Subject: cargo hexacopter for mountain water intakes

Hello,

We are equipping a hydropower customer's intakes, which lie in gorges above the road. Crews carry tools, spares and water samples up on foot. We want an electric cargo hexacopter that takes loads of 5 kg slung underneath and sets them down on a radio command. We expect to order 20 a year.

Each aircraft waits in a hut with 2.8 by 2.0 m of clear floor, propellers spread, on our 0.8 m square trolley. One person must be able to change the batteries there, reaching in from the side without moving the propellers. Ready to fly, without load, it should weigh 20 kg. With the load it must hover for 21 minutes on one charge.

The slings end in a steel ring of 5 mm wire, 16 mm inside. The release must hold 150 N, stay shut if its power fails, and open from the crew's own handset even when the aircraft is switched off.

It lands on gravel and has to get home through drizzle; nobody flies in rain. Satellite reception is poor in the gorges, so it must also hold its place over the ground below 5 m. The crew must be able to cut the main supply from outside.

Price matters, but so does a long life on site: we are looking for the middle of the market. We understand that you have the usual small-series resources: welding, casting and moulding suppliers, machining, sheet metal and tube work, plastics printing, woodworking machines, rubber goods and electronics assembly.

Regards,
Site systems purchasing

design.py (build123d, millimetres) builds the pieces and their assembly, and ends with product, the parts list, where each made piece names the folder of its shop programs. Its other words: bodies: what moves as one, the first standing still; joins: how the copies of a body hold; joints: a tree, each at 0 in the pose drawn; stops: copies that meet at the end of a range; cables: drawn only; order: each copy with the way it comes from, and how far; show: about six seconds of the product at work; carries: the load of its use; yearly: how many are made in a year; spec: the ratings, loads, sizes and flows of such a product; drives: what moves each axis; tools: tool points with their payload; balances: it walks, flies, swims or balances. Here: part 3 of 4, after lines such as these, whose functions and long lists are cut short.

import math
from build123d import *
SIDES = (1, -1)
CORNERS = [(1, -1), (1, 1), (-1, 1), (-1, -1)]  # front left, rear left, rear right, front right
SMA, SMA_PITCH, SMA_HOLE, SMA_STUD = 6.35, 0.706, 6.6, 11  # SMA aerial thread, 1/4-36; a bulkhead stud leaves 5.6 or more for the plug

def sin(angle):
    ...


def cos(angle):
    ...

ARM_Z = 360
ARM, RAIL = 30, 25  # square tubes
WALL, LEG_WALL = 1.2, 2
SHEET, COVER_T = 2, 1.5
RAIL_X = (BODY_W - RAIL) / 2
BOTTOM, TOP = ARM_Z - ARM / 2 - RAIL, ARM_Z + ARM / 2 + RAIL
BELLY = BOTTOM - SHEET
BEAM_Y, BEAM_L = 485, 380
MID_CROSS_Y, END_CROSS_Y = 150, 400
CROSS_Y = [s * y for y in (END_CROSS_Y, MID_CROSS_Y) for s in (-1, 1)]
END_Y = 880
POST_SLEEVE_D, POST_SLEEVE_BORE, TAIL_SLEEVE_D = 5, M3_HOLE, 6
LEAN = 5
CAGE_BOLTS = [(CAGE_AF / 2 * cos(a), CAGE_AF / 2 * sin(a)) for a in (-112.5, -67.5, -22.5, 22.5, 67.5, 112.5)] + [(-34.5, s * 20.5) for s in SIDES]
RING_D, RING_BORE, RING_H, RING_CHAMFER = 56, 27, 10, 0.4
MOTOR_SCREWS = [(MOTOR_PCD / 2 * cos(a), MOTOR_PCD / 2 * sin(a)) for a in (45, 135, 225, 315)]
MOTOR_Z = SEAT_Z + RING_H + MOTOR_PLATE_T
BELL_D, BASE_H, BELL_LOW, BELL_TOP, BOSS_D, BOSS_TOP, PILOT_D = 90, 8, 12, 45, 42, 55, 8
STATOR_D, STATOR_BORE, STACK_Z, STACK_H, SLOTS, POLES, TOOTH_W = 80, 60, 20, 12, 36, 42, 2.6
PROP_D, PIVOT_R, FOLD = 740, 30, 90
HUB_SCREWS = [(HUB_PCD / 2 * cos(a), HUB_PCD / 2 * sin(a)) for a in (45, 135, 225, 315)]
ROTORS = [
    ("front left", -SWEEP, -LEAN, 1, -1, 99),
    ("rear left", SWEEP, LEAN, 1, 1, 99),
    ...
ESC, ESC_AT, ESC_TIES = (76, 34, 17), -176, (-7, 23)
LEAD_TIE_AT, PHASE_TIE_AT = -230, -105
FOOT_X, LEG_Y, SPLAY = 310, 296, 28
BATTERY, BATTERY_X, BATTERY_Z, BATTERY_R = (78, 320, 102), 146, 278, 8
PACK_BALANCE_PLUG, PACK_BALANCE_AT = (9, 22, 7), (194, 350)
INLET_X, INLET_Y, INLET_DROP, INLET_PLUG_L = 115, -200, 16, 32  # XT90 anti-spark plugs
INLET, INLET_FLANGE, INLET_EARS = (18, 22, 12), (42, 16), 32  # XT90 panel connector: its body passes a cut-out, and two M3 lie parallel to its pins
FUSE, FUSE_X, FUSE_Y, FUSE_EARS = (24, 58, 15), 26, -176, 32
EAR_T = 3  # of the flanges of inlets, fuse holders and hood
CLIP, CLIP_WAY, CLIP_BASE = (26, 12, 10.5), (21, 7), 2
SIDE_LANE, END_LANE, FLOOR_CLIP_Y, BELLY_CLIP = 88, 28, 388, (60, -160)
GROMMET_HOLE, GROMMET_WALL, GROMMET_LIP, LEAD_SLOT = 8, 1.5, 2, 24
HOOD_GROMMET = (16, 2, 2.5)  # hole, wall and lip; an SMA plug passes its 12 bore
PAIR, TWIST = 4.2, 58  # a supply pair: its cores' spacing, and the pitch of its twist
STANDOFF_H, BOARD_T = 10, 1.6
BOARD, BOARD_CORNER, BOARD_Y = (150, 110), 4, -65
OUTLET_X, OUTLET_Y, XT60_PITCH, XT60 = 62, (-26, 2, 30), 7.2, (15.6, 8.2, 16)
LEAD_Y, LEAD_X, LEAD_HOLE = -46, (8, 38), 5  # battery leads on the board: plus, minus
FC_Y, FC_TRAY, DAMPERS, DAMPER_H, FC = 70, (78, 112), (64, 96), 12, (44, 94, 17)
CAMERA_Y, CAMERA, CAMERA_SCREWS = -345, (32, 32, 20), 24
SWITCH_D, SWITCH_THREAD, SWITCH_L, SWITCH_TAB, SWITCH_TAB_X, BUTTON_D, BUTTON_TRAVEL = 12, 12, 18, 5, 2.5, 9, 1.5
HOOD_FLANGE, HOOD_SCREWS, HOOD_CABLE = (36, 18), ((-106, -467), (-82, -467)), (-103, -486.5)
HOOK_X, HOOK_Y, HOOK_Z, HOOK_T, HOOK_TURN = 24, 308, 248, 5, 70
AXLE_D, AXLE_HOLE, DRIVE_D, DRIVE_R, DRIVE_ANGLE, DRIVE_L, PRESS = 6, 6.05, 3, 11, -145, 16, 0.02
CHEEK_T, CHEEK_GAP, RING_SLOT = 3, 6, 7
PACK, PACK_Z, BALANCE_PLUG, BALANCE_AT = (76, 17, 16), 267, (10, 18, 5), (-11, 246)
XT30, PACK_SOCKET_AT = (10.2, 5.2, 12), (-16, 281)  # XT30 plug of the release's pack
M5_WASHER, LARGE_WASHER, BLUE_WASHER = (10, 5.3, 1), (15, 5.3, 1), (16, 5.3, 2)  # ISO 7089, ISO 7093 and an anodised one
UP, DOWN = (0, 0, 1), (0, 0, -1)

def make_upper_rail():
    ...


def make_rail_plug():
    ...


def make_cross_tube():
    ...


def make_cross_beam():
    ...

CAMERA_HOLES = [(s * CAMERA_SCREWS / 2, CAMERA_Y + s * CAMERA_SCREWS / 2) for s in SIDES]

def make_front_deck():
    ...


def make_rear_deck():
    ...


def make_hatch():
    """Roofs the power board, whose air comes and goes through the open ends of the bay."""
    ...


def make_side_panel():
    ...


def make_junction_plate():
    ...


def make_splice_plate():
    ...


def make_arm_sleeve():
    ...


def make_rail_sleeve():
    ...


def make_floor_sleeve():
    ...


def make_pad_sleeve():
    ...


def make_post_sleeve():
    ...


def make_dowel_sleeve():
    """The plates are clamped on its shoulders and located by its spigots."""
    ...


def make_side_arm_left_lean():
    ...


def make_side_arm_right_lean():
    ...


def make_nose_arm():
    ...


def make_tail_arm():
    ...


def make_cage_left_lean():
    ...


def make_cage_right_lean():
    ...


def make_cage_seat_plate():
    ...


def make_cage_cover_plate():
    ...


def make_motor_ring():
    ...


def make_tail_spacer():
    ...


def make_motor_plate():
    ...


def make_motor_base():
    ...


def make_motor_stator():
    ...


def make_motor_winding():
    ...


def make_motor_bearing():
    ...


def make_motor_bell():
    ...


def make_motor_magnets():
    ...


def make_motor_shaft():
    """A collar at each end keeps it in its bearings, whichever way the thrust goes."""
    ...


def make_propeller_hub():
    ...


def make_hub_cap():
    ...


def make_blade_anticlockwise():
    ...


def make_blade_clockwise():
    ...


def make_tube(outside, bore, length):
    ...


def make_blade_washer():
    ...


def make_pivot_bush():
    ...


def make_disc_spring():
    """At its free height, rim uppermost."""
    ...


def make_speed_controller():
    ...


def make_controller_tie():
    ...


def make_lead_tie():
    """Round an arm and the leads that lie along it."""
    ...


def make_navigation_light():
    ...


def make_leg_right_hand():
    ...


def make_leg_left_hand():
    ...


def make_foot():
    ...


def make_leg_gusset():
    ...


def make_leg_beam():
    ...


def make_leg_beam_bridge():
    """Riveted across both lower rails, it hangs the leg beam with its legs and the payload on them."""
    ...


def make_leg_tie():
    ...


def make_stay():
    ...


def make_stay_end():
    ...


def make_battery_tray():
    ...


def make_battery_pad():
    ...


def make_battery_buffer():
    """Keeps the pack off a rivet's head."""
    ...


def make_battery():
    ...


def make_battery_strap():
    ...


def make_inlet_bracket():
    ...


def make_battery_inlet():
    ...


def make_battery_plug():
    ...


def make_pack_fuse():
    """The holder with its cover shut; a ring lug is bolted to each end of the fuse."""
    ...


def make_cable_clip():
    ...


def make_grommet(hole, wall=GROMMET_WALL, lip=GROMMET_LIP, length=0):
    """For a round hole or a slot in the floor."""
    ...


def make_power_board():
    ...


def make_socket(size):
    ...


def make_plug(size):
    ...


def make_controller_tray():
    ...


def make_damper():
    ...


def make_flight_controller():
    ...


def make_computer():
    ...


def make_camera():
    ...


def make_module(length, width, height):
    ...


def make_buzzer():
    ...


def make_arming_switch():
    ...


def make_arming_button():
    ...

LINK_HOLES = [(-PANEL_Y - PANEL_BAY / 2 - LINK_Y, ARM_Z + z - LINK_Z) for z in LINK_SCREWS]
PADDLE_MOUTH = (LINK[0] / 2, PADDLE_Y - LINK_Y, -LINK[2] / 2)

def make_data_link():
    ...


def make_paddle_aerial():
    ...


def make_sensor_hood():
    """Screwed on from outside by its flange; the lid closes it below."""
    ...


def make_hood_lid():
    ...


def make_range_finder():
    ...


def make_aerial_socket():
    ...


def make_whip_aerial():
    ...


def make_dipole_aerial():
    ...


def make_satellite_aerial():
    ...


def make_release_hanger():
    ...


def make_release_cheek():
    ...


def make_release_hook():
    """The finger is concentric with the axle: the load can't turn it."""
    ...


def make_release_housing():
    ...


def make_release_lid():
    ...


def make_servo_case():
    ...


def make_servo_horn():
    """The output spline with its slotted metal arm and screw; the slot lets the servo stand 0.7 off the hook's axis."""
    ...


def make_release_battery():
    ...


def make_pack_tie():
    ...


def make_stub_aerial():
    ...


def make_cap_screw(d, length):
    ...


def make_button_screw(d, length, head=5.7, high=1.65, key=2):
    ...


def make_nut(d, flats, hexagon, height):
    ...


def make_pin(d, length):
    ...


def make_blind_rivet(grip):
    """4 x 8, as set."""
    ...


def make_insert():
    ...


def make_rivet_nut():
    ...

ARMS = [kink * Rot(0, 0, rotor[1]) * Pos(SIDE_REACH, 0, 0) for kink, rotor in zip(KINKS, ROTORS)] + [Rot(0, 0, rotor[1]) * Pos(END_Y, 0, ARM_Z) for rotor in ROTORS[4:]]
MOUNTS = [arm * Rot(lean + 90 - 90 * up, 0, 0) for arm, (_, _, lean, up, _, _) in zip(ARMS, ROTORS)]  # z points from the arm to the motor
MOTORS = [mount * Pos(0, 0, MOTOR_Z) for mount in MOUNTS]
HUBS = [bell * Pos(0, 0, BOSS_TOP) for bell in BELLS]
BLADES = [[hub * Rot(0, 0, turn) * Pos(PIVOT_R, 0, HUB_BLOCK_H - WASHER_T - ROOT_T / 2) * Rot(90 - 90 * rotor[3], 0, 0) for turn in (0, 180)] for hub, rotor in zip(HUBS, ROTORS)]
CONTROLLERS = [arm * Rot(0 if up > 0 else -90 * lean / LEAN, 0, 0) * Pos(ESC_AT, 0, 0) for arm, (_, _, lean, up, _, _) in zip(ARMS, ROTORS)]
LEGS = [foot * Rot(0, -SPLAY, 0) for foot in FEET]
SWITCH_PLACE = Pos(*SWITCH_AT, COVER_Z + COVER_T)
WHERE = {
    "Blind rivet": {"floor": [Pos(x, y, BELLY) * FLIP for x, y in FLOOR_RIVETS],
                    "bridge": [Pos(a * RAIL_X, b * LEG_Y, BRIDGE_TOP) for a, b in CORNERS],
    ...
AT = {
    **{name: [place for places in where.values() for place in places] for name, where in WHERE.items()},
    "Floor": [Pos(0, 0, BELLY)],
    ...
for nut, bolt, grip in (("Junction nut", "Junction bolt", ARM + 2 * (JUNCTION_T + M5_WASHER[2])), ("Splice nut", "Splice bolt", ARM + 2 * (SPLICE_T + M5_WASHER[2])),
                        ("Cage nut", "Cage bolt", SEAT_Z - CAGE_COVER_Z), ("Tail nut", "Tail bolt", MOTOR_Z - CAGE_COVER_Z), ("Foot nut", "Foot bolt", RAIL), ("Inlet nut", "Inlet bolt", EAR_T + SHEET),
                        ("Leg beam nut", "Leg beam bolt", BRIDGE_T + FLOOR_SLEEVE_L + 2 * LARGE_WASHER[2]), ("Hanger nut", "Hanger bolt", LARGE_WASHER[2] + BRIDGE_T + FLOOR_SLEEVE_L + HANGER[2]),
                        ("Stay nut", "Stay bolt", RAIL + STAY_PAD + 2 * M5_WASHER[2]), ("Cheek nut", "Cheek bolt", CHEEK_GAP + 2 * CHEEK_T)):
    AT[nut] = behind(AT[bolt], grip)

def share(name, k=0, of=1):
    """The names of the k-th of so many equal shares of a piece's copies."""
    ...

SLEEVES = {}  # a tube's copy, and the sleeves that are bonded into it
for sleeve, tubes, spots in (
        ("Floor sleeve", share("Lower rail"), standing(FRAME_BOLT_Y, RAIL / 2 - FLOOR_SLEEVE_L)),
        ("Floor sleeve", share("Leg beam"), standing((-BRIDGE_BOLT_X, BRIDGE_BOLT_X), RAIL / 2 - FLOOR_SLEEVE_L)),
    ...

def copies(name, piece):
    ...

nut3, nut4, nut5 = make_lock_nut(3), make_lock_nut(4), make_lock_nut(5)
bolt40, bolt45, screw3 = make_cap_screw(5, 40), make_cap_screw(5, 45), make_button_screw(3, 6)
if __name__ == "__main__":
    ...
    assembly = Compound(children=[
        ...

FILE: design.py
        *copies("Upper rail", make_upper_rail()),  # Upper rail
        *copies("Rail plug", make_rail_plug()),  # Rail plug
        *copies("Cross beam", make_cross_beam()),  # Cross beam
        *copies("Cross tube", make_cross_tube()),  # Cross tube
        *copies("Junction plate", make_junction_plate()),  # Junction plate
        *copies("Junction bolt", bolt45),  # Junction bolt
        *copies("Junction nut", nut5),  # Junction nut
        *copies("Front deck", make_front_deck()),  # Front deck
        *copies("Rear deck", make_rear_deck()),  # Rear deck
        *copies("Frame bolt", make_cap_screw(5, 100)),  # Frame bolt
        *copies("Washer", make_tube(*M5_WASHER)),  # Washer
        *copies("Large washer", make_tube(*LARGE_WASHER)),  # Large washer
        *copies("Frame nut", nut5),  # Frame nut
        *copies("Hatch", make_hatch()),  # Hatch
        *copies("Rivet nut", make_rivet_nut()),  # Rivet nut
        *copies("Cover screw, thread lock", make_button_screw(3, 12)),  # Cover screw, thread lock
        *copies("Side panel", make_side_panel()),  # Side panel
        *copies("Blind rivet", make_blind_rivet(SHEET + WALL)),  # Blind rivet
        *copies("Battery tray", make_battery_tray()),  # Battery tray
        *copies("Battery pad", make_battery_pad()),  # Battery pad
        *copies("Battery buffer", make_battery_buffer()),  # Battery buffer
        *copies("Battery", make_battery()),  # Battery
        *copies("Battery strap", make_battery_strap()),  # Battery strap
        *copies("Battery balance plug", make_module(*PACK_BALANCE_PLUG)),  # Battery balance plug
        *copies("Inlet bracket", make_inlet_bracket()),  # Inlet bracket
        *copies("Battery inlet", make_battery_inlet()),  # Battery inlet
        *copies("Inlet bolt", make_button_screw(3, 12)),  # Inlet bolt
        *copies("Inlet nut", nut3),  # Inlet nut
        *copies("Battery plug", make_battery_plug()),  # Battery plug
        *copies("Pack fuse", make_pack_fuse()),  # Pack fuse
        *copies("Cable clip", make_cable_clip()),  # Cable clip
        *copies("Grommet", make_grommet(GROMMET_HOLE)),  # Grommet
        *copies("Hood grommet", make_grommet(*HOOD_GROMMET)),  # Hood grommet
        *copies("Slot grommet", make_grommet(LEAD_SLOT, length=2 * LEAD_X[1])),  # Slot grommet
        *copies("Belly screw", make_button_screw(3, 10)),  # Belly screw
        *copies("Belly nut", nut3),  # Belly nut
        *copies("Splice plate", make_splice_plate()),  # Splice plate
        *copies("Splice bolt", bolt45),  # Splice bolt
        *copies("Splice nut", nut5),  # Splice nut
        *copies("Arm sleeve", make_arm_sleeve()),  # Arm sleeve
        *copies("Rail sleeve", make_rail_sleeve()),  # Rail sleeve
        *copies("Floor sleeve", make_floor_sleeve()),  # Floor sleeve
        *copies("Dowel sleeve", make_dowel_sleeve()),  # Dowel sleeve
        *copies("Side arm left lean", make_side_arm_left_lean()),  # Side arm left lean
        *copies("Side arm right lean", make_side_arm_right_lean()),  # Side arm right lean
        *copies("Nose arm", make_nose_arm()),  # Nose arm
        *copies("Tail arm", make_tail_arm()),  # Tail arm
        *copies("Cage left lean", make_cage_left_lean()),  # Cage left lean
        *copies("Cage right lean", make_cage_right_lean()),  # Cage right lean
        *copies("Post sleeve", make_post_sleeve()),  # Post sleeve
        *copies("Cage seat plate", make_cage_seat_plate()),  # Cage seat plate
        *copies("Cage cover plate", make_cage_cover_plate()),  # Cage cover plate
        *copies("Cage bolt", make_cap_screw(3, 50)),  # Cage bolt
        *copies("Cage nut", nut3),  # Cage nut
        *copies("Tail bolt", make_cap_screw(3, 60)),  # Tail bolt
        *copies("Tail nut", nut3),  # Tail nut
        *copies("Motor ring", make_motor_ring()),  # Motor ring
        *copies("Tail spacer", make_tail_spacer()),  # Tail spacer
        *copies("Tail sleeve", make_tube(TAIL_SLEEVE_D, 3.2, RING_H)),  # Tail sleeve
        *copies("Motor plate", make_motor_plate()),  # Motor plate
        *copies("Motor screw, thread lock", make_cap_screw(4, 20)),  # Motor screw, thread lock
        *copies("Motor base", make_motor_base()),  # Motor base
        *copies("Motor stator", make_motor_stator()),  # Motor stator
        *copies("Motor winding", make_motor_winding()),  # Motor winding
        *copies("Motor bearing", make_motor_bearing()),  # Motor bearing
        *copies("Motor bell", make_motor_bell()),  # Motor bell
        *copies("Motor magnets", make_motor_magnets()),  # Motor magnets
        *copies("Motor shaft", make_motor_shaft()),  # Motor shaft
        *copies("Propeller hub", make_propeller_hub()),  # Propeller hub
        *copies("Hub cap", make_hub_cap()),  # Hub cap
        *copies("Hub screw, thread lock", make_button_screw(3, 25)),  # Hub screw, thread lock
        *copies("Pivot screw", make_button_screw(5, 30, 9.5, 2.75, 3)),  # Pivot screw
        *copies("Pivot bush", make_pivot_bush()),  # Pivot bush
        *copies("Disc spring", make_disc_spring()),  # Disc spring
        *copies("Pivot nut", nut5),  # Pivot nut
        *copies("Blade washer", make_blade_washer()),  # Blade washer
        *copies("Propeller blade anticlockwise", make_blade_anticlockwise()),  # Propeller blade anticlockwise
        *copies("Propeller blade clockwise", make_blade_clockwise()),  # Propeller blade clockwise
        *copies("Speed controller", make_speed_controller()),  # Speed controller
        *copies("Controller tie", make_controller_tie()),  # Controller tie
        *copies("Lead tie", make_lead_tie()),  # Lead tie
        *copies("Navigation light", make_navigation_light()),  # Navigation light
        *copies("Leg beam", make_leg_beam()),  # Leg beam
        *copies("Leg beam bridge", make_leg_beam_bridge()),  # Leg beam bridge
        *copies("Leg beam bolt", bolt40),  # Leg beam bolt
        *copies("Leg beam nut", nut5),  # Leg beam nut
        *copies("Leg gusset", make_leg_gusset()),  # Leg gusset
        *copies("Gusset bolt", bolt40),  # Gusset bolt
        *copies("Blue washer", make_tube(*BLUE_WASHER)),  # Blue washer
        *copies("Gusset nut", nut5),  # Gusset nut
        *copies("Leg left hand", make_leg_left_hand()),  # Leg left hand
        *copies("Leg right hand", make_leg_right_hand()),  # Leg right hand
        *copies("Foot", make_foot()),  # Foot
        *copies("Foot bolt", make_button_screw(3, 30)),  # Foot bolt
        *copies("Foot nut", nut3),  # Foot nut
        *copies("Leg tie", make_leg_tie()),  # Leg tie
        *copies("Tie rivet", make_blind_rivet(SHEET + LEG_WALL)),  # Tie rivet
        *copies("Stay", make_stay()),  # Stay
        *copies("Stay end", make_stay_end()),  # Stay end
        *copies("Pad sleeve", make_pad_sleeve()),  # Pad sleeve
        *copies("Stay bolt", bolt40),  # Stay bolt
        *copies("Stay nut", nut5),  # Stay nut
        *copies("Standoff", make_tube(6, 3, STANDOFF_H)),  # Standoff
        *copies("Damper", make_damper()),  # Damper
        *copies("Floor screw, thread lock", screw3),  # Floor screw, thread lock
        *copies("Board screw, thread lock", screw3),  # Board screw, thread lock
        *copies("Power board", make_power_board()),  # Power board
        *copies("Power socket", make_socket(XT60)),  # Power socket
        *copies("Power plug", make_plug(XT60)),  # Power plug
        *copies("Controller tray", make_controller_tray()),  # Controller tray

        *copies("Flight controller", make_flight_controller()),  # Flight controller
        *copies("Companion computer", make_computer()),  # Companion computer
        *copies("Navigation camera", make_camera()),  # Navigation camera
        *copies("Control receiver", make_module(30, 18, 8)),  # Control receiver
        *copies("Telemetry radio", make_module(54, 28, 11)),  # Telemetry radio
        *copies("Satellite receiver", make_module(44, 50, 12)),  # Satellite receiver
        *copies("Buzzer", make_buzzer()),  # Buzzer
        *copies("Arming switch", make_arming_switch()),  # Arming switch
        *copies("Arming button", make_arming_button()),  # Arming button
        *copies("Switch nut", make_nut(SWITCH_D, 14, 3, 3)),  # Switch nut
        *copies("Data link", make_data_link()),  # Data link
        *copies("Data link screw, thread lock", screw3),  # Data link screw, thread lock
        *copies("Paddle aerial", make_paddle_aerial()),  # Paddle aerial
        *copies("Sensor hood", make_sensor_hood()),  # Sensor hood
        *copies("Hood insert", make_insert()),  # Hood insert
        *copies("Hood lid", make_hood_lid()),  # Hood lid
        *copies("Hood screw, thread lock", make_button_screw(3, 8)),  # Hood screw, thread lock
        *copies("Range finder", make_range_finder()),  # Range finder
        *copies("Aerial socket", make_aerial_socket()),  # Aerial socket
        *copies("Whip aerial", make_whip_aerial()),  # Whip aerial
        *copies("Dipole aerial", make_dipole_aerial()),  # Dipole aerial
        *copies("Satellite aerial", make_satellite_aerial()),  # Satellite aerial
        *copies("Aerial nut", make_nut(SMA, 8, 2, 2)),  # Aerial nut
        *copies("Release hanger", make_release_hanger()),  # Release hanger
        *copies("Hanger bolt", bolt45),  # Hanger bolt
        *copies("Hanger nut", nut5),  # Hanger nut
        *copies("Release cheek", make_release_cheek()),  # Release cheek
        *copies("Cheek bolt", make_cap_screw(4, 20)),  # Cheek bolt
        *copies("Cheek nut", nut4),  # Cheek nut
        *copies("Cheek spacer", make_tube(6, 3.2, CHEEK_GAP)),  # Cheek spacer
        *copies("Release hook", make_release_hook()),  # Release hook
        *copies("Hook axle", make_pin(AXLE_D, CHEEK_GAP + 2 * CHEEK_T)),  # Hook axle
        *copies("Drive pin", make_pin(DRIVE_D, DRIVE_L)),  # Drive pin
        *copies("Release housing", make_release_housing()),  # Release housing
        *copies("Release lid", make_release_lid()),  # Release lid
        *copies("Lid insert", make_insert()),  # Lid insert
        *copies("Lid screw, thread lock", make_button_screw(3, 20)),  # Lid screw, thread lock
        *copies("Servo case", make_servo_case()),  # Servo case
        *copies("Servo horn", make_servo_horn()),  # Servo horn
        *copies("Servo screw", make_button_screw(2.9, 9.5, 5.5, 2.4)),  # Servo screw
        *copies("Release receiver", make_module(22, 12, 7)),  # Release receiver
        *copies("Release battery", make_release_battery()),  # Release battery
        *copies("Pack tie", make_pack_tie()),  # Pack tie
        *copies("Release socket", make_socket(XT30)),  # Release socket
        *copies("Release plug", make_plug(XT30)),  # Release plug
        *copies("Balance plug", make_module(*BALANCE_PLUG)),  # Balance plug
        *copies("Stub aerial", make_stub_aerial()),  # Stub aerial
    ])


# ---------------------------------------------------------------- pieces

def made(name, material, finish, **more):
    return {name: {"folder": name.lower().replace(" ", "_"), "material": material, "finish": finish, **more}}


def bought(name, what, finish, material, grams, **more):
    return {name: {"bought": what, "finish": finish, "material": material, "grams": grams, **more}}


def standard(what, *names, finish="blackened steel"):
    return {name: {"bought": what, "finish": finish} for name in names}


def thread(male, d, pitch, start, end):
    return {"male": male, "d": d, "pitch": pitch, "from": list(start), "to": list(end)}


TUBE, PLATE = "aluminium 6063-T6", "aluminium 6061-T6"
LAMINATE = "phenolic laminate"
BLACK, GREY, DARK, BLACK_PLASTIC, RED = "#1b1c1f anodised aluminium", "#62656c anodised aluminium", "#45474d anodised aluminium", "#1c1d20 plastic", "#c0262a plastic"
MOTOR = "brushless outrunner motor 8012, 100 KV, 12S, 1.8 N m rated, 2.7 N m peak, sensorless, two 6901 bearings"
SERVO_UNIT = "hobby servo standard 65 g, digital, to 8.4 V, with potentiometer, 3.2 N m"
SWITCH_UNIT = "panel push button 12 mm, momentary, flush, 2 A"
BLADE = "folding propeller blade 29 x 10, carbon, "

PIECES = {
    **made("Floor", LAMINATE, BLACK_PLASTIC), **made("Front deck", LAMINATE, BLACK_PLASTIC), **made("Rear deck", LAMINATE, BLACK_PLASTIC),
    **made("Hatch", LAMINATE, BLACK_PLASTIC), **made("Side panel", LAMINATE, "#26282c plastic"), **made("Controller tray", LAMINATE, BLACK_PLASTIC),
    **made("Splice plate", PLATE, "#c9c288 anodised aluminium"), **made("Cage cover plate", PLATE, BLACK),
    **made("Lower rail", TUBE, BLACK), **made("Upper rail", TUBE, BLACK), **made("Cross tube", TUBE, BLACK), **made("Leg beam", TUBE, BLACK), **made("Cross beam", TUBE, GREY),
    **made("Side arm left lean", TUBE, GREY), **made("Side arm right lean", TUBE, GREY), **made("Nose arm", TUBE, BLACK), **made("Tail arm", TUBE, BLACK),
    **made("Leg left hand", PLATE, DARK), **made("Leg right hand", PLATE, DARK), **made("Stay", TUBE, BLACK), **made("Floor rib", TUBE, BLACK),
    **made("Junction plate", PLATE, BLACK), **made("Cage seat plate", PLATE, BLACK), **made("Leg beam bridge", TUBE, BLACK), **made("Motor plate", PLATE, BLACK),
    **made("Leg gusset", PLATE, DARK), **made("Leg tie", PLATE, "anodised aluminium"), **made("Hub cap", PLATE, BLACK), **made("Release cheek", PLATE, BLACK),
    **made("Arm sleeve", PLATE, "aluminium"), **made("Rail sleeve", PLATE, "aluminium"), **made("Pad sleeve", PLATE, "aluminium"), **made("Floor sleeve", PLATE, "aluminium"),
    **made("Dowel sleeve", PLATE, "aluminium"), **made("Post sleeve", PLATE, "aluminium"), **made("Pivot bush", "stainless steel 304", "stainless steel"),
    **made("Motor ring", PLATE, BLACK), **made("Propeller hub", PLATE, BLACK), **made("Release hanger", PLATE, BLACK),
    **made("Battery tray", "aluminium 5052-H32", BLACK), **made("Battery pad", "rubber EPDM", "black rubber"), **made("Battery buffer", "rubber EPDM", "black rubber"),
    **made("Inlet bracket", "aluminium 5052-H32", BLACK), **made("Release hook", "stainless steel 304", "stainless steel"),
    **made("Rail plug", "PA12", "#6a6d74 plastic"), **made("Hood lid", "PA12", BLACK_PLASTIC), **made("Cage left lean", "PA12", BLACK_PLASTIC), **made("Cage right lean", "PA12", BLACK_PLASTIC),
    **made("Tail spacer", "PA12", BLACK_PLASTIC), **made("Foot", "PA12", BLACK_PLASTIC), **made("Stay end", "PA12", BLACK_PLASTIC), **made("Sensor hood", "PA12", BLACK_PLASTIC),
    **made("Release housing", "PA12", RED), **made("Release lid", "PA12", RED), **made("Power board", "FR4", "#14171a plastic"),
    **bought("Motor base", MOTOR, BLACK, "aluminium", 58, threads=[thread(False, 4, 0.7, (x, y, 0), (x, y, BASE_H)) for x, y in MOTOR_SCREWS]),
    **bought("Motor stator", MOTOR, "steel", "electrical steel", 116), **bought("Motor winding", MOTOR, "copper", "copper", 78), **bought("Motor bearing", MOTOR, "steel", "bearing steel", 10),
    **bought("Motor bell", MOTOR, "#2c2f36 paint", "aluminium", 64, threads=[thread(False, 3, 0.5, (x, y, BOSS_TOP), (x, y, BOSS_TOP - 10)) for x, y in HUB_SCREWS]),
    **bought("Motor magnets", MOTOR, "nickel", "steel ring and neodymium magnets", 82), **bought("Motor shaft", MOTOR, "steel", "hardened steel", 29),
    **bought("Propeller blade anticlockwise", BLADE + "anticlockwise", "#202022 plastic", "carbon fibre", 48),
    **bought("Propeller blade clockwise", BLADE + "clockwise", "#202022 plastic", "carbon fibre", 48),
    **bought("Blade washer", "carbon-filled PTFE washer 8.2 x 24 x 1", BLACK_PLASTIC, "PTFE", 0.85),
    **bought("Disc spring", "disc spring DIN 2093 C, 16 x 8.2 x 0.4, 154 N", "blackened steel", "spring steel", 0.47, flexible=True),
    **bought("Large washer", "large or penny washer ISO7093 M5, 15 x 1, zinc steel", "zinc steel", "zinc steel", 1.2),
    **bought("Blue washer", "aluminium washer M5, 16 x 2, anodised", "#3f62b5 anodised aluminium", "aluminium", 1),
    **bought("Tail sleeve", "aluminium round spacer M3 x 10, plain, outside 6", "aluminium", "aluminium", 0.55),
    **bought("Speed controller", "brushless speed controller 60 A, 12S, sensorless, with heat sink, conformal coated", "#d9dce2 paint", "aluminium", 85),
    **bought("Controller tie", "cable tie 3.6 x 200, nylon, 180 N", BLACK_PLASTIC, "pa66", 0.9, flexible=True),
    **bought("Lead tie", "cable tie 3.6 x 200, nylon, 180 N", BLACK_PLASTIC, "pa66", 0.9, flexible=True),
    **bought("Pack tie", "cable tie 3.6 x 140, nylon, 180 N", "#e8681c plastic", "pa66", 0.5, flexible=True),
    **bought("Navigation light", "LED navigation light 5 V 1 W, self-adhesive", "#8b8d92 plastic", "PC", 6),
    **bought("Battery", "lithium-ion battery 12S 44.4 V 16 Ah, with protection and thermistor", "#15161a plastic", "cells in shrink sleeve", 4100),
    **bought("Battery balance plug", "the pack's balance plug, 14 pins, in a self-adhesive keeper", "white plastic", "PA66", 2),
    **bought("Battery strap", "battery strap 22 x 450 with buckle", "#34363d fabric", "webbing", 14, flexible=True),
    **bought("Battery inlet", "XT90 panel connector, male, 90 A", BLACK_PLASTIC, "PA6", 12), **bought("Battery plug", "XT90-S anti-spark plug, female, 90 A", RED, "PA6", 10),
    **bought("Pack fuse", "bolt-down fuse MIDI 100 A 58 V, in a holder with cover", BLACK_PLASTIC, "PA66", 35),
    **bought("Cable clip", "cable clip 21 x 7, latching, self-adhesive", BLACK_PLASTIC, "PA66", 1.5),
    **bought("Grommet", "rubber grommet for an 8 mm hole, 8 x 5, 2 mm panel", "black rubber", "rubber EPDM", 0.4, flexible=True),
    **bought("Hood grommet", "rubber grommet for a 16 mm hole, 16 x 12, 2 mm panel", "black rubber", "rubber EPDM", 1.4, flexible=True),
    **bought("Slot grommet", "rubber grommet strip, 2 mm panel, 228 long", "black rubber", "rubber EPDM", 3.5, flexible=True),
    **bought("Release socket", "XT30 cable connector, male, 15 A", "yellow plastic", "PA6", 1), **bought("Release plug", "XT30 cable plug, female, 15 A", "yellow plastic", "PA6", 1),
    **bought("Power socket", "XT60 board connector, 60 A peak", "yellow plastic", "PA6", 4), **bought("Power plug", "XT60 cable plug, 60 A peak", "yellow plastic", "PA6", 4),
    **bought("Flight controller", "flight controller 5 V 3 W, with gyros, accelerometers and barometer", "#e8681c plastic", "aluminium and ABS", 75),
    **bought("Companion computer", "single-board computer 5 V 10 W, with heat sink, conformal coated", BLACK, "aluminium", 160),
    **bought("Navigation camera", "USB camera 5 V 1 W, global shutter", BLACK, "aluminium", 28, threads=[thread(False, 3, 0.5, (x, y - CAMERA_Y, 0), (x, y - CAMERA_Y, 6)) for x, y in CAMERA_HOLES]),
    **bought("Control receiver", "radio control receiver 868 MHz 5 V", BLACK_PLASTIC, "ABS", 5), **bought("Telemetry radio", "telemetry radio 433 MHz 5 V 1 W", BLACK_PLASTIC, "ABS", 16),
    **bought("Satellite receiver", "GNSS receiver with compass 5 V", BLACK_PLASTIC, "ABS", 24), **bought("Buzzer", "piezo buzzer 30 mm 5 V, self-adhesive", BLACK_PLASTIC, "ABS", 4),
    **bought("Arming switch", SWITCH_UNIT, "stainless steel", "stainless steel 304", 5, threads=[thread(True, SWITCH_D, 0.75, (0, 0, 0), (0, 0, -SWITCH_THREAD))]),
    **bought("Arming button", SWITCH_UNIT, "stainless steel", "stainless steel 304", 0.8),
    **bought("Switch nut", "switch nut M12 x 0.75", "nickel", "nickel brass", 1, threads=[thread(False, SWITCH_D, 0.75, (0, 0, 0), (0, 0, 3))]),
    **bought("Data link", "video and data radio 2.4 GHz 5 V 8 W, finned case", "#c9ced6 paint", "aluminium", 190,
             threads=[thread(False, 3, 0.5, (0, y, z), (6, y, z)) for y, z in LINK_HOLES] + [thread(False, SMA, SMA_PITCH, PADDLE_MOUTH, Vector(PADDLE_MOUTH) + Vector(0, 0, 7))]),
    **bought("Paddle aerial", "blade antenna 2.4 GHz, SMA", "#26282e plastic", "ABS", 32, threads=[thread(True, SMA, SMA_PITCH, (0, 0, 0), (0, 0, 6))]),
    **bought("Whip aerial", "whip antenna 433 MHz, SMA bulkhead", BLACK_PLASTIC, "TPE", 18, threads=[thread(True, SMA, SMA_PITCH, (0, 0, 0), (0, 0, -SMA_STUD))]),
    **bought("Satellite aerial", "helical GNSS antenna, SMA bulkhead", "#2c2f36 plastic", "ASA", 22, threads=[thread(True, SMA, SMA_PITCH, (0, 0, 0), (0, 0, -SMA_STUD))]),
    **bought("Aerial socket", "SMA bulkhead socket on a pigtail, for a second antenna", "gold", "brass", 3, threads=[thread(True, SMA, SMA_PITCH, (0, 0, 0), (0, 0, -SMA_STUD))]),
    **bought("Aerial nut", "SMA bulkhead nut 1/4-36", "brass", "brass", 0.5, threads=[thread(False, SMA, SMA_PITCH, (0, 0, 0), (0, 0, 2))]),
    **bought("Dipole aerial", "dipole antenna 868 MHz, self-adhesive foot", "#3a3c40 plastic", "TPE", 4), **bought("Stub aerial", "stub antenna 2.4 GHz", BLACK_PLASTIC, "PC", 3),
    **bought("Range finder", "time-of-flight range finder 5 V, 8 m", BLACK_PLASTIC, "ABS", 2),
    **bought("Standoff", "aluminium round spacer M3 x 10, threaded, outside 6", "aluminium", "aluminium", 0.6, threads=[thread(False, 3, 0.5, (0, 0, 0), (0, 0, STANDOFF_H))]),
    **bought("Cheek spacer", "aluminium round spacer M3 x 6, plain, outside 6", "aluminium", "aluminium", 0.3),
    **bought("Damper", "vibration damper 10 x 12, two tapped holes M3", "#2f8fd0 rubber", "silicone", 2,
             threads=[thread(False, 3, 0.5, (0, 0, 0), (0, 0, 5)), thread(False, 3, 0.5, (0, 0, DAMPER_H), (0, 0, DAMPER_H - 5))]),
    **bought("Drive pin", "hardened dowel pin 3 m6 x 16, stainless, ISO 8734", "stainless steel", "stainless steel 420", 0.9),
    **bought("Servo case", SERVO_UNIT, BLACK_PLASTIC, "pa6, glass-filled", 62), **bought("Servo horn", SERVO_UNIT, "aluminium", "aluminium", 3),
    **bought("Release receiver", "radio control receiver 2.4 GHz 7.4 V, two antennas", BLACK_PLASTIC, "ABS", 5),
    **bought("Release battery", "lithium polymer pack 2S 7.4 V 650 mAh, with protection and thermistor", "#e8681c plastic", "cells in shrink sleeve", 38),
    **bought("Balance plug", "JST XH plug, 3 pins, in a self-adhesive keeper", "white plastic", "PA66", 1),
    **bought("Blind rivet", "blind rivet ISO 15977 4 x 8, aluminium", BLACK, "aluminium AlMg3.5", 0.7, set=True),
    **bought("Tie rivet", "steel blind rivet 4 x 8, dome, zinc steel, grip 2.5 to 4.5", "zinc steel", "zinc steel", 1.4, set=True),
    **bought("Rivet nut", "blind rivet nut M3, flat head, sheet 0.5-2, steel", "zinc steel", "zinc steel", 0.9, threads=[thread(False, 3, 0.5, (0, 0, -4.5), (0, 0, -8.2))]),
    **standard("ISO4762 M5x100", "Frame bolt"), **standard("ISO7380 M5x30", "Pivot screw"), **standard("ISO4762 M5x45", "Junction bolt", "Splice bolt", "Hanger bolt"),
    **standard("ISO4762 M5x40", "Stay bolt", "Leg beam bolt", "Gusset bolt"), **standard("ISO4762 M4x20", "Motor screw, thread lock", "Cheek bolt"),
    **standard("ISO4762 M3x50", "Cage bolt"), **standard("ISO4762 M3x60", "Tail bolt"), **standard("ISO7380 M3x25", "Hub screw, thread lock"),
    **standard("ISO7380 M3x30", "Foot bolt", finish="stainless steel"), **standard("ISO7380 M3x20", "Lid screw, thread lock"), **standard("ISO7380 M3x12", "Cover screw, thread lock", "Inlet bolt"),
    **standard("ISO7380 M3x10", "Belly screw"), **standard("ISO7380 M3x8", "Hood screw, thread lock"), **standard("ISO7380 M3x6", "Floor screw, thread lock", "Board screw, thread lock", "Data link screw, thread lock"),
    **standard("TAPPING 2.9x9.5", "Servo screw"), **standard("ISO7089 M5", "Washer"),
    **standard("ISO7040 M5", "Frame nut", "Junction nut", "Splice nut", "Pivot nut", "Leg beam nut", "Gusset nut", "Hanger nut"), **standard("ISO7040 M5", "Stay nut", finish="zinc steel"),
    **standard("ISO10511 M4", "Cheek nut"), **standard("ISO10511 M3", "Cage nut", "Tail nut", "Foot nut", "Belly nut", "Inlet nut"),
    **standard("ISO2338 6x12", "Hook axle", finish="steel"), **standard("INSERT M3x6", "Lid insert", "Hood insert", finish="brass"),
}


# ---------------------------------------------------------------- joints

def point(place, *spot):
    return [round(v, 3) for v in (place * Pos(*spot or (0, 0, 0))).position]


def way(place, *direction):
    return [round(v, 6) for v in (place * Pos(*direction)).position - place.position]


def those(name, where, k=0, of=1):
    """The same, of the copies that go in at one step."""
    first = AT[name].index(WHERE[name][where][0])
    count = len(WHERE[name][where]) // of
    return share(name)[first + k * count:first + (k + 1) * count]


def of_rotor(name, k):
    return share(name, k, len(ROTORS))


def of_kind(k, column):
    """How many rotors before this one are like it in that column of ROTORS."""
    return sum(rotor[column] == ROTORS[k][column] for rotor in ROTORS[:k])


def blades(k):
    return share("Propeller blade " + ("anticlockwise" if ROTORS[k][4] > 0 else "clockwise"), of_kind(k, 4), 3)


def hand(k):
    return "right lean" if ROTORS[k][2] > 0 else "left lean"


ARM_NAMES = [f"Side arm {hand(k)}-{of_kind(k, 2) + 1}" for k in range(4)] + ["Nose arm-1", "Tail arm-1"]
CAGE_NAMES = [f"Cage {hand(k)}-{of_kind(k, 2) + 1}" for k in range(6)]
LEG_NAMES = ["Leg left hand-1", "Leg right hand-1", "Leg left hand-2", "Leg right hand-2"]
BODIES = {"frame": ["Floor-1"], "hook": ["Release hook-1", "Hook axle-1", "Drive pin-1", "Servo horn-1"], "button": ["Arming button-1"]}
JOINTS = [{"name": "release", "type": "hinge", "on": "frame", "moves": "hook", "at": [HOOK_X, HOOK_Y, HOOK_Z], "axis": [-1, 0, 0], "range": [0, HOOK_TURN]},
          {"name": "arming", "type": "slide", "on": "frame", "moves": "button", "at": point(SWITCH_PLACE), "axis": list(DOWN), "range": [0, BUTTON_TRAVEL]}]
DRIVES = [{"joint": "release", "by": ["Servo case-1", "Servo horn-1"], "rated": 1, "peak": 3.2, "speed": 400}]
STOPS = []
# A rotor hovers on 1.15 N m, the rear ones on 1.5 with the payload; 2.7 N m gives 87 N at 3,800 rpm
for k, (name, _, _, up, spin, _) in enumerate(ROTORS):
    rotor = f"{name} rotor"
    BODIES[rotor] = [c for piece in ("Motor bell", "Motor magnets", "Motor shaft", "Propeller hub", "Hub cap", "Hub screw, thread lock", "Pivot bush", "Disc spring", "Pivot screw", "Pivot nut", "Blade washer")
                     for c in of_rotor(piece, k)]
    BODIES[rotor] += those("Washer", "pivot", k, len(ROTORS))
    JOINTS.append({"name": rotor, "type": "hinge", "on": "frame", "moves": rotor, "at": point(MOTORS[k], 0, 0, STACK_Z + STACK_H / 2), "axis": way(MOTORS[k], 0, 0, up * spin)})
    DRIVES.append({"joint": rotor, "by": of_rotor("Motor stator", k) + of_rotor("Motor magnets", k), "rated": 1.8, "peak": 2.7, "speed": 3900 * 6})
    for i, blade in enumerate(blades(k)):
        fold = f"{name} blade {i + 1}"
        BODIES[fold] = [blade]
        JOINTS.append({"name": fold, "type": "hinge", "on": rotor, "moves": fold, "at": point(BLADES[k][i]), "axis": way(BLADES[k][i], 0, 0, 1), "range": [-FOLD, FOLD],
                       "holds_by": [of_rotor("Blade washer", k)[i], blade]})
        STOPS += [{"joint": fold, "at": s * FOLD, "between": [blade, f"Propeller hub-{k + 1}"]} for s in SIDES]

JOINS = [
    *[[sleeve, tube, "glue"] for tube, sleeves in SLEEVES.items() for sleeve in sleeves],
    *[[sleeve, end, "glue"] for sleeve, end in zip(share("Pad sleeve"), share("Stay end"))],
    *[[cage, arm, "glue"] for cage, arm in zip(CAGE_NAMES, ARM_NAMES)],
    *[[sleeve, CAGE_NAMES[k] if i < len(CAGE_BOLTS) else ARM_NAMES[k], "glue"] for k in range(6) for i, sleeve in enumerate(of_rotor("Post sleeve", k))],
    *[[sleeve, f"Tail spacer-{k + 1}", "glue"] for k in range(6) for sleeve in of_rotor("Tail sleeve", k)],
    *[[f"Stay-{k + 1}", end, "glue"] for k in range(4) for end in share("Stay end", k, 4)],
    *[[nut, f"Upper rail-{k + 1}", "crimp"] for k in range(2) for nut in share("Rivet nut", k, 2)],
    *[[pad, f"Battery tray-{k + 1}", "glue"] for k in range(2) for pad in share("Battery pad", k, 2) + share("Battery buffer", k, 2)],
    *[[stub, "Release housing-1", "glue"] for stub in share("Stub aerial") + ["Release socket-1"]],
    *[[socket, "Power board-1", "solder"] for socket in share("Power socket")],
    ["Hook axle-1", "Release hook-1", "press"], ["Drive pin-1", "Release hook-1", "press"],
    *[[tie, held, "tie"] for k in range(6) for tie in of_rotor("Controller tie", k) for held in (ARM_NAMES[k], f"Speed controller-{k + 1}")],
    *[[tie, ARM_NAMES[k], "tie"] for k in range(6) for tie in of_rotor("Lead tie", k)],
    ["Pack tie-1", "Release battery-1", "tie"], ["Pack tie-1", "Release housing-1", "tie"],
    *[[strap, f"{held}-{k + 1}", "tie"] for k in range(2) for strap in share("Battery strap", k, 2) for held in ("Battery", "Battery tray")],
    *[[plug, socket, "press"] for kind, mate in (("Battery", "inlet"), ("Power", "socket"), ("Release", "socket")) for plug, socket in zip(share(f"{kind} plug"), share(f"{kind} {mate}"))],
    *[[insert, "Release housing-1", "press"] for insert in share("Lid insert")],
    *[[insert, "Sensor hood-1", "press"] for insert in share("Hood insert")],
    *[[unit, "Floor-1", "glue"] for unit in ["Control receiver-1", "Telemetry radio-1", "Satellite receiver-1", "Buzzer-1", "Dipole aerial-1"] + those("Cable clip", "floor")],
    *[[clip, f"Cross tube-{CROSS_Y.index(round(place.position.Y)) + 1}", "glue"] for clip, place in zip(those("Cable clip", "tube"), WHERE["Cable clip"]["tube"])],
    ["Flight controller-1", "Controller tray-1", "glue"], ["Range finder-1", "Hood lid-1", "glue"], ["Navigation light-1", ARM_NAMES[0], "glue"],
    ["Release receiver-1", "Release housing-1", "glue"], ["Balance plug-1", "Release housing-1", "glue"],
    *[[plug, pack, "glue"] for plug, pack in zip(share("Battery balance plug"), share("Battery"))],
]


# ---------------------------------------------------------------- order of assembly

def put(names, source, travel):
    return [{"put": [names] if isinstance(names, str) else names, "from": list(source), "travel": travel}]


def fit(names, travel, sense=1):
    """Each copy comes along its own z; those that come the same way share a step."""
    ways = {}
    for name in share(names) if isinstance(names, str) else names:
        piece, _, number = name.rpartition("-")
        ways.setdefault(tuple(v + 0.0 for v in way(AT[piece][int(number) - 1], 0, 0, sense)), []).append(name)
    return [step for source, together in ways.items() for step in put(together, source, travel)]


def bolt(kind, travel, k=0, of=1):
    return fit(share(f"{kind} bolt", k, of), travel) + fit(share(f"{kind} nut", k, of), 16)


def aside(group, first, steps, source, travel):
    return [{"group": group, "steps": [{"put": [first]}] + steps}] + put("@" + group, source, travel)


def tied(names):
    return [{"put": [name], "in_place": "tied"} for name in names]


def sleeved_tube(tube, source, travel, first=()):
    """Its sleeves are bonded in on the bench; those of the arms' joints set with the plates laid on them."""
    return aside(f"{tube} with sleeves", tube, [*first, *fit(SLEEVES[tube], 36)], source, travel)


def rails(name, first_plugs):
    return [step for k, rail in enumerate(share(name)) for step in sleeved_tube(rail, UP, 30, fit(share("Rail plug", first_plugs + k, 4), 30))]


def floor():
    return (rails("Lower rail", 0) + put("Floor rib-1", UP, 40) + fit(those("Blind rivet", "floor"), 15) + fit(["Grommet-1", "Hood grommet-1", "Slot grommet-1"], 10)
            + fit(those("Cable clip", "floor"), 15) + fit("Aerial socket", 15) + fit(["Aerial nut-3"], 12))


def avionics():
    steps = (put(share("Standoff") + share("Damper") + ["Navigation camera-1"], UP, 30) + fit("Floor screw, thread lock", 12)
             + aside("board", "Power board-1", fit("Power socket", 20), UP, 30) + put(["Companion computer-1", "Controller tray-1"], UP, 30) + fit("Board screw, thread lock", 40)
             + put([f"{unit}-1" for unit in ("Flight controller", "Control receiver", "Telemetry radio", "Satellite receiver", "Buzzer")], UP, 30))
    for k, s in enumerate(SIDES):
        steps += aside(f"inlet {k + 1}", f"Inlet bracket-{k + 1}", put(f"Battery inlet-{k + 1}", (s, 0, 0), 25) + bolt("Inlet", 15, k, 2), DOWN, 30)
    return steps + put(share("Pack fuse") + ["Dipole aerial-1"], DOWN, 30) + fit(share("Belly screw")[:-len(HOOD_SCREWS)], 60) + fit(share("Belly nut")[:-len(HOOD_SCREWS)], 16)


def landing_gear():
    steps = [step for beam in share("Leg beam") for step in sleeved_tube(beam, UP, 30)] + fit("Leg beam bridge", 15) + fit(those("Large washer", "leg beam"), 16) + bolt("Leg beam", 45)
    steps += fit(those("Blind rivet", "bridge"), 25) + put(share("Leg gusset"), DOWN, 40)
    for k, (a, _) in enumerate(CORNERS):
        steps += aside(f"leg {k + 1}", LEG_NAMES[k], fit(SLEEVES[LEG_NAMES[k]], 30) + put(f"Foot-{k + 1}", way(LEGS[k], 0, 0, -1), 60) + bolt("Foot", 35, k, 4), (a, 0, 0), 70)
    return steps + fit("Blue washer", 5) + bolt("Gusset", 45) + put("Leg tie-1", (0, 1, 0), 20) + put("Leg tie-2", (0, -1, 0), 20) + fit("Tie rivet", 15)


def body():
    steps = sleeved_tube("Cross tube-3", UP, 40) + sleeved_tube("Cross tube-4", UP, 40)
    for k, arm in enumerate(ARM_NAMES[4:]):
        lower, upper = share("Junction plate", k, 2)
        tubes = [step for tube in (f"Cross beam-{k + 1}", f"Cross tube-{k + 1}", arm) for step in sleeved_tube(tube, UP, 40)]
        steps += aside(f"junction {k + 1}", lower, tubes + put(upper, UP, 20) + fit(those("Washer", "junction", k, 2), 5) + bolt("Junction", 50, k, 2), UP, 60)
    steps += rails("Upper rail", 2) + fit("Rivet nut", 12)
    for k, (_, b) in enumerate(CORNERS):
        top, foot = share("Stay end", k, 4)
        ends = put(top, way(AT["Stay"][k], 0, 0, -1), 25) + put(foot, way(AT["Stay"][k], 0, 0, 1), 25) + fit(share("Pad sleeve", k, 4), 10, -1)
        steps += aside(f"stay {k + 1}", f"Stay-{k + 1}", ends, (0, -b, -1), 30)
    steps += fit(those("Washer", "frame") + those("Washer", "stay") + those("Large washer", "frame"), 5) + bolt("Frame", 105) + bolt("Stay", 45) + fit(those("Cable clip", "tube"), 30)
    steps += aside("data link", "Side panel-1", put("Data link-1", (1, 0, 0), 20) + fit("Data link screw, thread lock", 12), (1, 0, 0), 30) + fit(share("Side panel")[1:], 30)
    return steps + put("Battery tray-1", (1, 0, 0), 30) + put("Battery tray-2", (-1, 0, 0), 30) + fit(those("Blind rivet", "flank"), 15) + put(share("Battery pad"), UP, 20) + fit("Battery buffer", 100)


def sensor_hood():
    hood = aside("hood", "Sensor hood-1", fit("Hood insert", 15) + fit("Whip aerial", 15) + fit(["Aerial nut-1"], SMA_STUD), DOWN, 30)
    return (hood + fit(share("Belly screw")[-len(HOOD_SCREWS):], 60) + fit(share("Belly nut")[-len(HOOD_SCREWS):], 10)
            + aside("hood lid", "Hood lid-1", fit("Range finder", 15), DOWN, 20) + fit("Hood screw, thread lock", 15))


def covers():
    fittings = put("Satellite aerial-1", UP, 15) + fit(["Aerial nut-2"], 12) + put(["Arming switch-1", "Arming button-1"], UP, 30) + fit("Switch nut", 25)
    return put(["Front deck-1", "Hatch-1"], UP, 20) + aside("rear deck", "Rear deck-1", fittings, UP, 30) + fit("Cover screw, thread lock", 15)


def side_arm(k):
    lower, upper = share("Splice plate", k, 4)
    return put(lower, DOWN, 20) + sleeved_tube(ARM_NAMES[k], UP, 40) + put(upper, UP, 20) + fit(those("Washer", "splice", k, 4), 5) + bolt("Splice", 50, k, 4)


def drive_unit(k):
    mount, one = MOUNTS[k], lambda *pieces: [c for piece in pieces for c in of_rotor(piece, k)]
    toward, away = way(mount, 0, 0, 1), way(mount, 0, 0, -1)
    return (put(CAGE_NAMES[k], way(mount, 1, 0, 0), 100) + fit(one("Post sleeve"), 40) + put(one("Cage seat plate"), toward, 20) + put(one("Cage cover plate"), away, 20) + bolt("Cage", 55, k, 6)
            + put(one("Motor ring"), toward, 20) + aside(f"tail spacer {k + 1}", f"Tail spacer-{k + 1}", fit(one("Tail sleeve"), 15), toward, 20) + put(one("Motor plate"), toward, 20) + bolt("Tail", 65, k, 6)
            + put(one("Motor base", "Motor stator", "Motor winding", "Motor bearing", "Motor bell", "Motor magnets", "Motor shaft"), toward, 30) + fit(one("Motor screw, thread lock"), 62)
            + fit(one("Speed controller"), 25) + tied(one("Controller tie", "Lead tie")))


def propeller(k):
    washers, toward = of_rotor("Blade washer", k), way(HUBS[k], 0, 0, 1)
    steps = fit(of_rotor("Pivot bush", k), 20) + fit(of_rotor("Disc spring", k), 20) + fit(washers[:2], 20) + put(blades(k), toward, 30) + fit(washers[2:], 20) + fit(of_rotor("Hub cap", k), 20)
    steps += fit(those("Washer", "pivot", k, len(ROTORS)), 12) + fit(of_rotor("Pivot screw", k), 35) + fit(of_rotor("Pivot nut", k), 16)
    return aside(f"propeller {k + 1}", f"Propeller hub-{k + 1}", steps, toward, 30) + fit(of_rotor("Hub screw, thread lock", k), 30)


def cargo_release():
    left, right = (1, 0, 0), (-1, 0, 0)
    latch = (put("Release cheek-1", right, 30) + put(share("Cheek spacer"), left, 30) + aside("hook", "Release hook-1", put(["Hook axle-1", "Drive pin-1"], right, 20), left, 40)
             + put("Release cheek-2", left, 30) + fit("Cheek bolt", 40) + fit("Cheek nut", 25))
    housing = fit("Lid insert", 20) + put("Release receiver-1", left, 70) + fit("Release socket", 15) + fit("Stub aerial", 15) + put(["Servo case-1", "Servo horn-1"], left, 65) + fit("Servo screw", 45)
    return (aside("latch", "Release hanger-1", latch, DOWN, 30) + fit(those("Large washer", "hanger"), 16) + bolt("Hanger", 50) + aside("release housing", "Release housing-1", housing, right, 60)
            + fit("Release lid", 20) + fit("Lid screw, thread lock", 25) + put(["Release battery-1", "Balance plug-1"], (0, -1, 0), 25) + tied(["Pack tie-1"]) + fit("Release plug", 12))


ORDER = ([{"put": ["Floor-1"]}] + floor() + landing_gear() + avionics() + cargo_release() + body() + [step for k in range(4) for step in side_arm(k)] + [step for k in range(6) for step in drive_unit(k)]
         + fit("Power plug", 20) + fit("Navigation light", 15) + fit("Paddle aerial", 15, -1) + sensor_hood()
         + covers() + [step for k in range(6) for step in propeller(k)]
         + put("Battery-1", (1, 0, 0), 90) + put("Battery-2", (-1, 0, 0), 90) + tied(share("Battery strap")) + fit("Battery balance plug", 10)
         + put("Battery plug-1", (1, 0, 0), 15) + put("Battery plug-2", (-1, 0, 0), 15))


# ---------------------------------------------------------------- harness inside the body

def lead(d, colour, *points):
    """A lead that runs smoothly through the points."""
    points = [Vector(*p) for p in points]
    steps = [(b - a).normalized() for a, b in zip(points, points[1:])]
    ways = [steps[0], *((a + b).normalized() for a, b in zip(steps, steps[1:])), steps[-1]]
    return {"d": d, "finish": f"{colour} rubber", "through": [["frame", [round(v, 2) for v in p], [round(v, 3) for v in w]] for p, w in zip(points, ways)]}


RED_LEAD, BLACK_LEAD, ORANGE_LEAD, GREY_LEAD = "#c81e1e", "#141414", "#e8632a", "#77787c"
CORES = ((-1.6, BLACK_LEAD), (0, RED_LEAD), (1.6, GREY_LEAD))  # a flat three-core lead
IN_CLIP = CLIP_BASE + CLIP_WAY[1] / 2
LANE_Z = ARM_Z + ARM / 2 + IN_CLIP  # the harness passes through clips on the cross tubes
BOARD_TOP = BOTTOM + STANDOFF_H + BOARD_T
PLUG_TOP = BOARD_TOP + 1.5 * XT60[2]
FC_TOP = BOTTOM + DAMPER_H + SHEET + FC[2]


def clipped(x, y, z=LANE_Z):
    """Through a clip, away from the middle of the body."""
    return [(x, y + math.copysign(CLIP[1] * 0.75, y) * s, z) for s in (-1, 1)]


def way_out(k, strand):
    """From the middle bay to a speed controller; strand -1, 0, 1 lie side by side."""
    if k < 4:
        a, b = CORNERS[k]
        x, y, across = a * (SIDE_LANE + PAIR * strand), b * (446 - PAIR * strand), -a * b * 9 * strand
        return [*clipped(x, b * MID_CROSS_Y), *clipped(x, b * END_CROSS_Y), (x + a * 8, y - b * 14, 376), (a * 122, y, ARM_Z + 1), (a * 160, y + b * 4, ARM_Z), (a * 205, y + b * 16, 376),
                point(ARMS[k], -268, across - a * b * 12, 29), point(ARMS[k], LEAD_TIE_AT - 4, across, 25), point(ARMS[k], ESC_AT - ESC[0] / 2, across, 25)]
    b = (-1, 1)[k - 4]
    x, end = END_LANE - b * PAIR * strand, END_Y + ESC_AT - ESC[0] / 2
    return [*clipped(x, b * MID_CROSS_Y), (x, b * (LEG_Y + 16), 368), *clipped(x, b * FLOOR_CLIP_Y, BOTTOM + IN_CLIP), (x, b * 500, 328), (x, b * 560, 324 if b > 0 else 330),
            (x - 2, b * 612, 348 + 5 * strand), (24, b * (end - 22), ARM_Z + 9 * strand), (24, b * end, ARM_Z + 9 * strand)]


def twisted(one, other):
    """Winds two cores round each other on every long run inside the body, so that their fields cancel at the compass."""
    one, other = [Vector(p) for p in one], [Vector(p) for p in other]
    cores = one[:1], other[:1]
    for a0, a1, b0, b1 in zip(one, one[1:], other, other[1:]):
        start, run = (a0 + b0) / 2, (a1 + b1 - a0 - b0) / 2
        along, inside = run.normalized(), abs(a1.X) < RAIL_X - RAIL and abs(a1.Y) < BEAM_Y + ARM
        quarters = 4 * round(run.length / TWIST) if inside and run.length > 0.8 * TWIST else 0
        across = along.cross((a1 - b1).cross(along)).normalized() * PAIR / 2
        for k in range(1, quarters):
            for core, s in zip(cores, SIDES):
                core.append(start + run * k / quarters + (across * cos(90 * k) + along.cross(across) * sin(90 * k)) * s)
        for core, end in zip(cores, (a1, b1)):
            core.append(end)
    return [[tuple(p) for p in core] for core in cores]


def supply_leads(k):
    a, b = CORNERS[k] if k < 4 else ((1, -1), (-1, 1))[k - 4]
    y = BOARD_Y + OUTLET_Y[1 + b * (k < 4)]
    cores = []
    for strand, pole in enumerate((-1, 1)):
        x, route = a * (OUTLET_X + pole * XT60_PITCH / 2), way_out(k, strand)
        onward = Vector(route[0][0] - x, route[0][1] - y, 0).normalized()
        rise = [Vector(x, y, PLUG_TOP) + (onward * (1 - cos(angle)) + Vector(0, 0, sin(angle))) * (LANE_Z - PLUG_TOP) for angle in (0, 15, 45, 90)]
        cores.append([*[tuple(p) for p in rise], *route])
    x, y = (a if k < 4 else 1) * (15 if k < 4 else 8), FC_Y + b * 39
    route = way_out(k, -1)
    lane = route[0][0]
    onward = [(x + (lane - x) * 0.3, y + b * 5, LANE_Z - 6), (x + (lane - x) * 0.85, y + b * 16, LANE_Z)]
    return [lead(4, colour, *core) for colour, core in zip((RED_LEAD, BLACK_LEAD), twisted(*cores))] + [lead(2, GREY_LEAD, (x, y, FC_TOP - 3), (x, y, FC_TOP + 8), *onward, *route)]


def phase_leads(k):
    """Three orange leads, which gather into a black sleeve beside the cage."""
    side, upright = -ROTORS[k][2] / LEAN, ROTORS[k][3] > 0
    sleeve = [(-92, 22, -8), (-68, 25, -7), (-49, 31, 6), (-39, 34, 23), (-29, 29, MOTOR_Z + 3.5), (-22, 22, MOTOR_Z + BASE_H / 2)]
    leads = [lead(7, BLACK_LEAD, *[point(MOUNTS[k], x, side * y, z) for x, y, z in sleeve])]
    for strand in (-1, 0, 1):
        start = [point(CONTROLLERS[k], ESC[0] / 2 + x, 8 * strand * side, ARM / 2 + 9) for x in (0, 6)]
        fall = [(-121 - 4 * strand, 17 + 3 * strand, 21 - 2 * strand), (-110 - 5 * strand, 22 + strand, 3 - 3 * strand)] if upright else [(-114, 24, -2 - 7 * strand)]
        inside = [(x + strand, y + strand, z) for x, y, z in sleeve[:-1] + [(-RING_D / 2 * cos(45), RING_D / 2 * sin(45), sleeve[-1][2])]]
        leads.append(lead(3, ORANGE_LEAD, *start, *[point(MOUNTS[k], x, side * y, z) for x, y, z in fall + inside]))
    return leads

def battery_leads(a):
    """Pack to plug; from the inlet the red lead goes through the fuse to the board, the black one through a clip."""
    z, front, red, black = BELLY - INLET_DROP, -BATTERY[1] / 2, INLET_Y - 5, INLET_Y + 5
    plug, inlet, fuse = INLET_X + EAR_T + INLET_PLUG_L, INLET_X - INLET[0], BELLY - FUSE[2] / 2

    def to_board(pad):
        return [(pad + x, BOARD_Y + LEAD_Y - y, BOTTOM + STANDOFF_H - z) for x, y, z in ((14, 20, 24), (4, 6, 18), (0, 0, 4), (0, 0, 0))]

    ways = [(colour, [(x, front, 366), (x, front - 8, 366), (x - 5, y + 10, 356), (x - 14, y, 330), (plug + 14, y, z + 2), (plug, y, z)]) for colour, x, y in ((RED_LEAD, 209, red), (BLACK_LEAD, 199, black))]
    ways += [(RED_LEAD, [(inlet, red, z), (inlet - 10, red - 2, z), (74, -214, z), (62, -224, 303), (49, -228, 304), (34, -222, 306), (FUSE_X + 1, -211, 309), (FUSE_X, FUSE_Y - FUSE[1] / 2, fuse)]),
             (RED_LEAD, [(FUSE_X, FUSE_Y + FUSE[1] / 2, fuse), *to_board(LEAD_X[0])]),
             (BLACK_LEAD, [(inlet, black, z), (inlet - 12, black, z + 1), (67, -186, 309), *clipped(*BELLY_CLIP, BELLY - IN_CLIP)[::-1], *to_board(LEAD_X[1])])]
    (x, z), high = PACK_BALANCE_AT, PACK_BALANCE_PLUG[1] / 2
    balance = lead(3, GREY_LEAD, (a * x, front - 3.5, z + high - 1), (a * x, front - 3.5, z + high + 3), (a * x, front + 2, z + high + 12))
    return [lead(6, colour, *[(a * x, y, z) for x, y, z in points]) for colour, points in ways] + [balance]
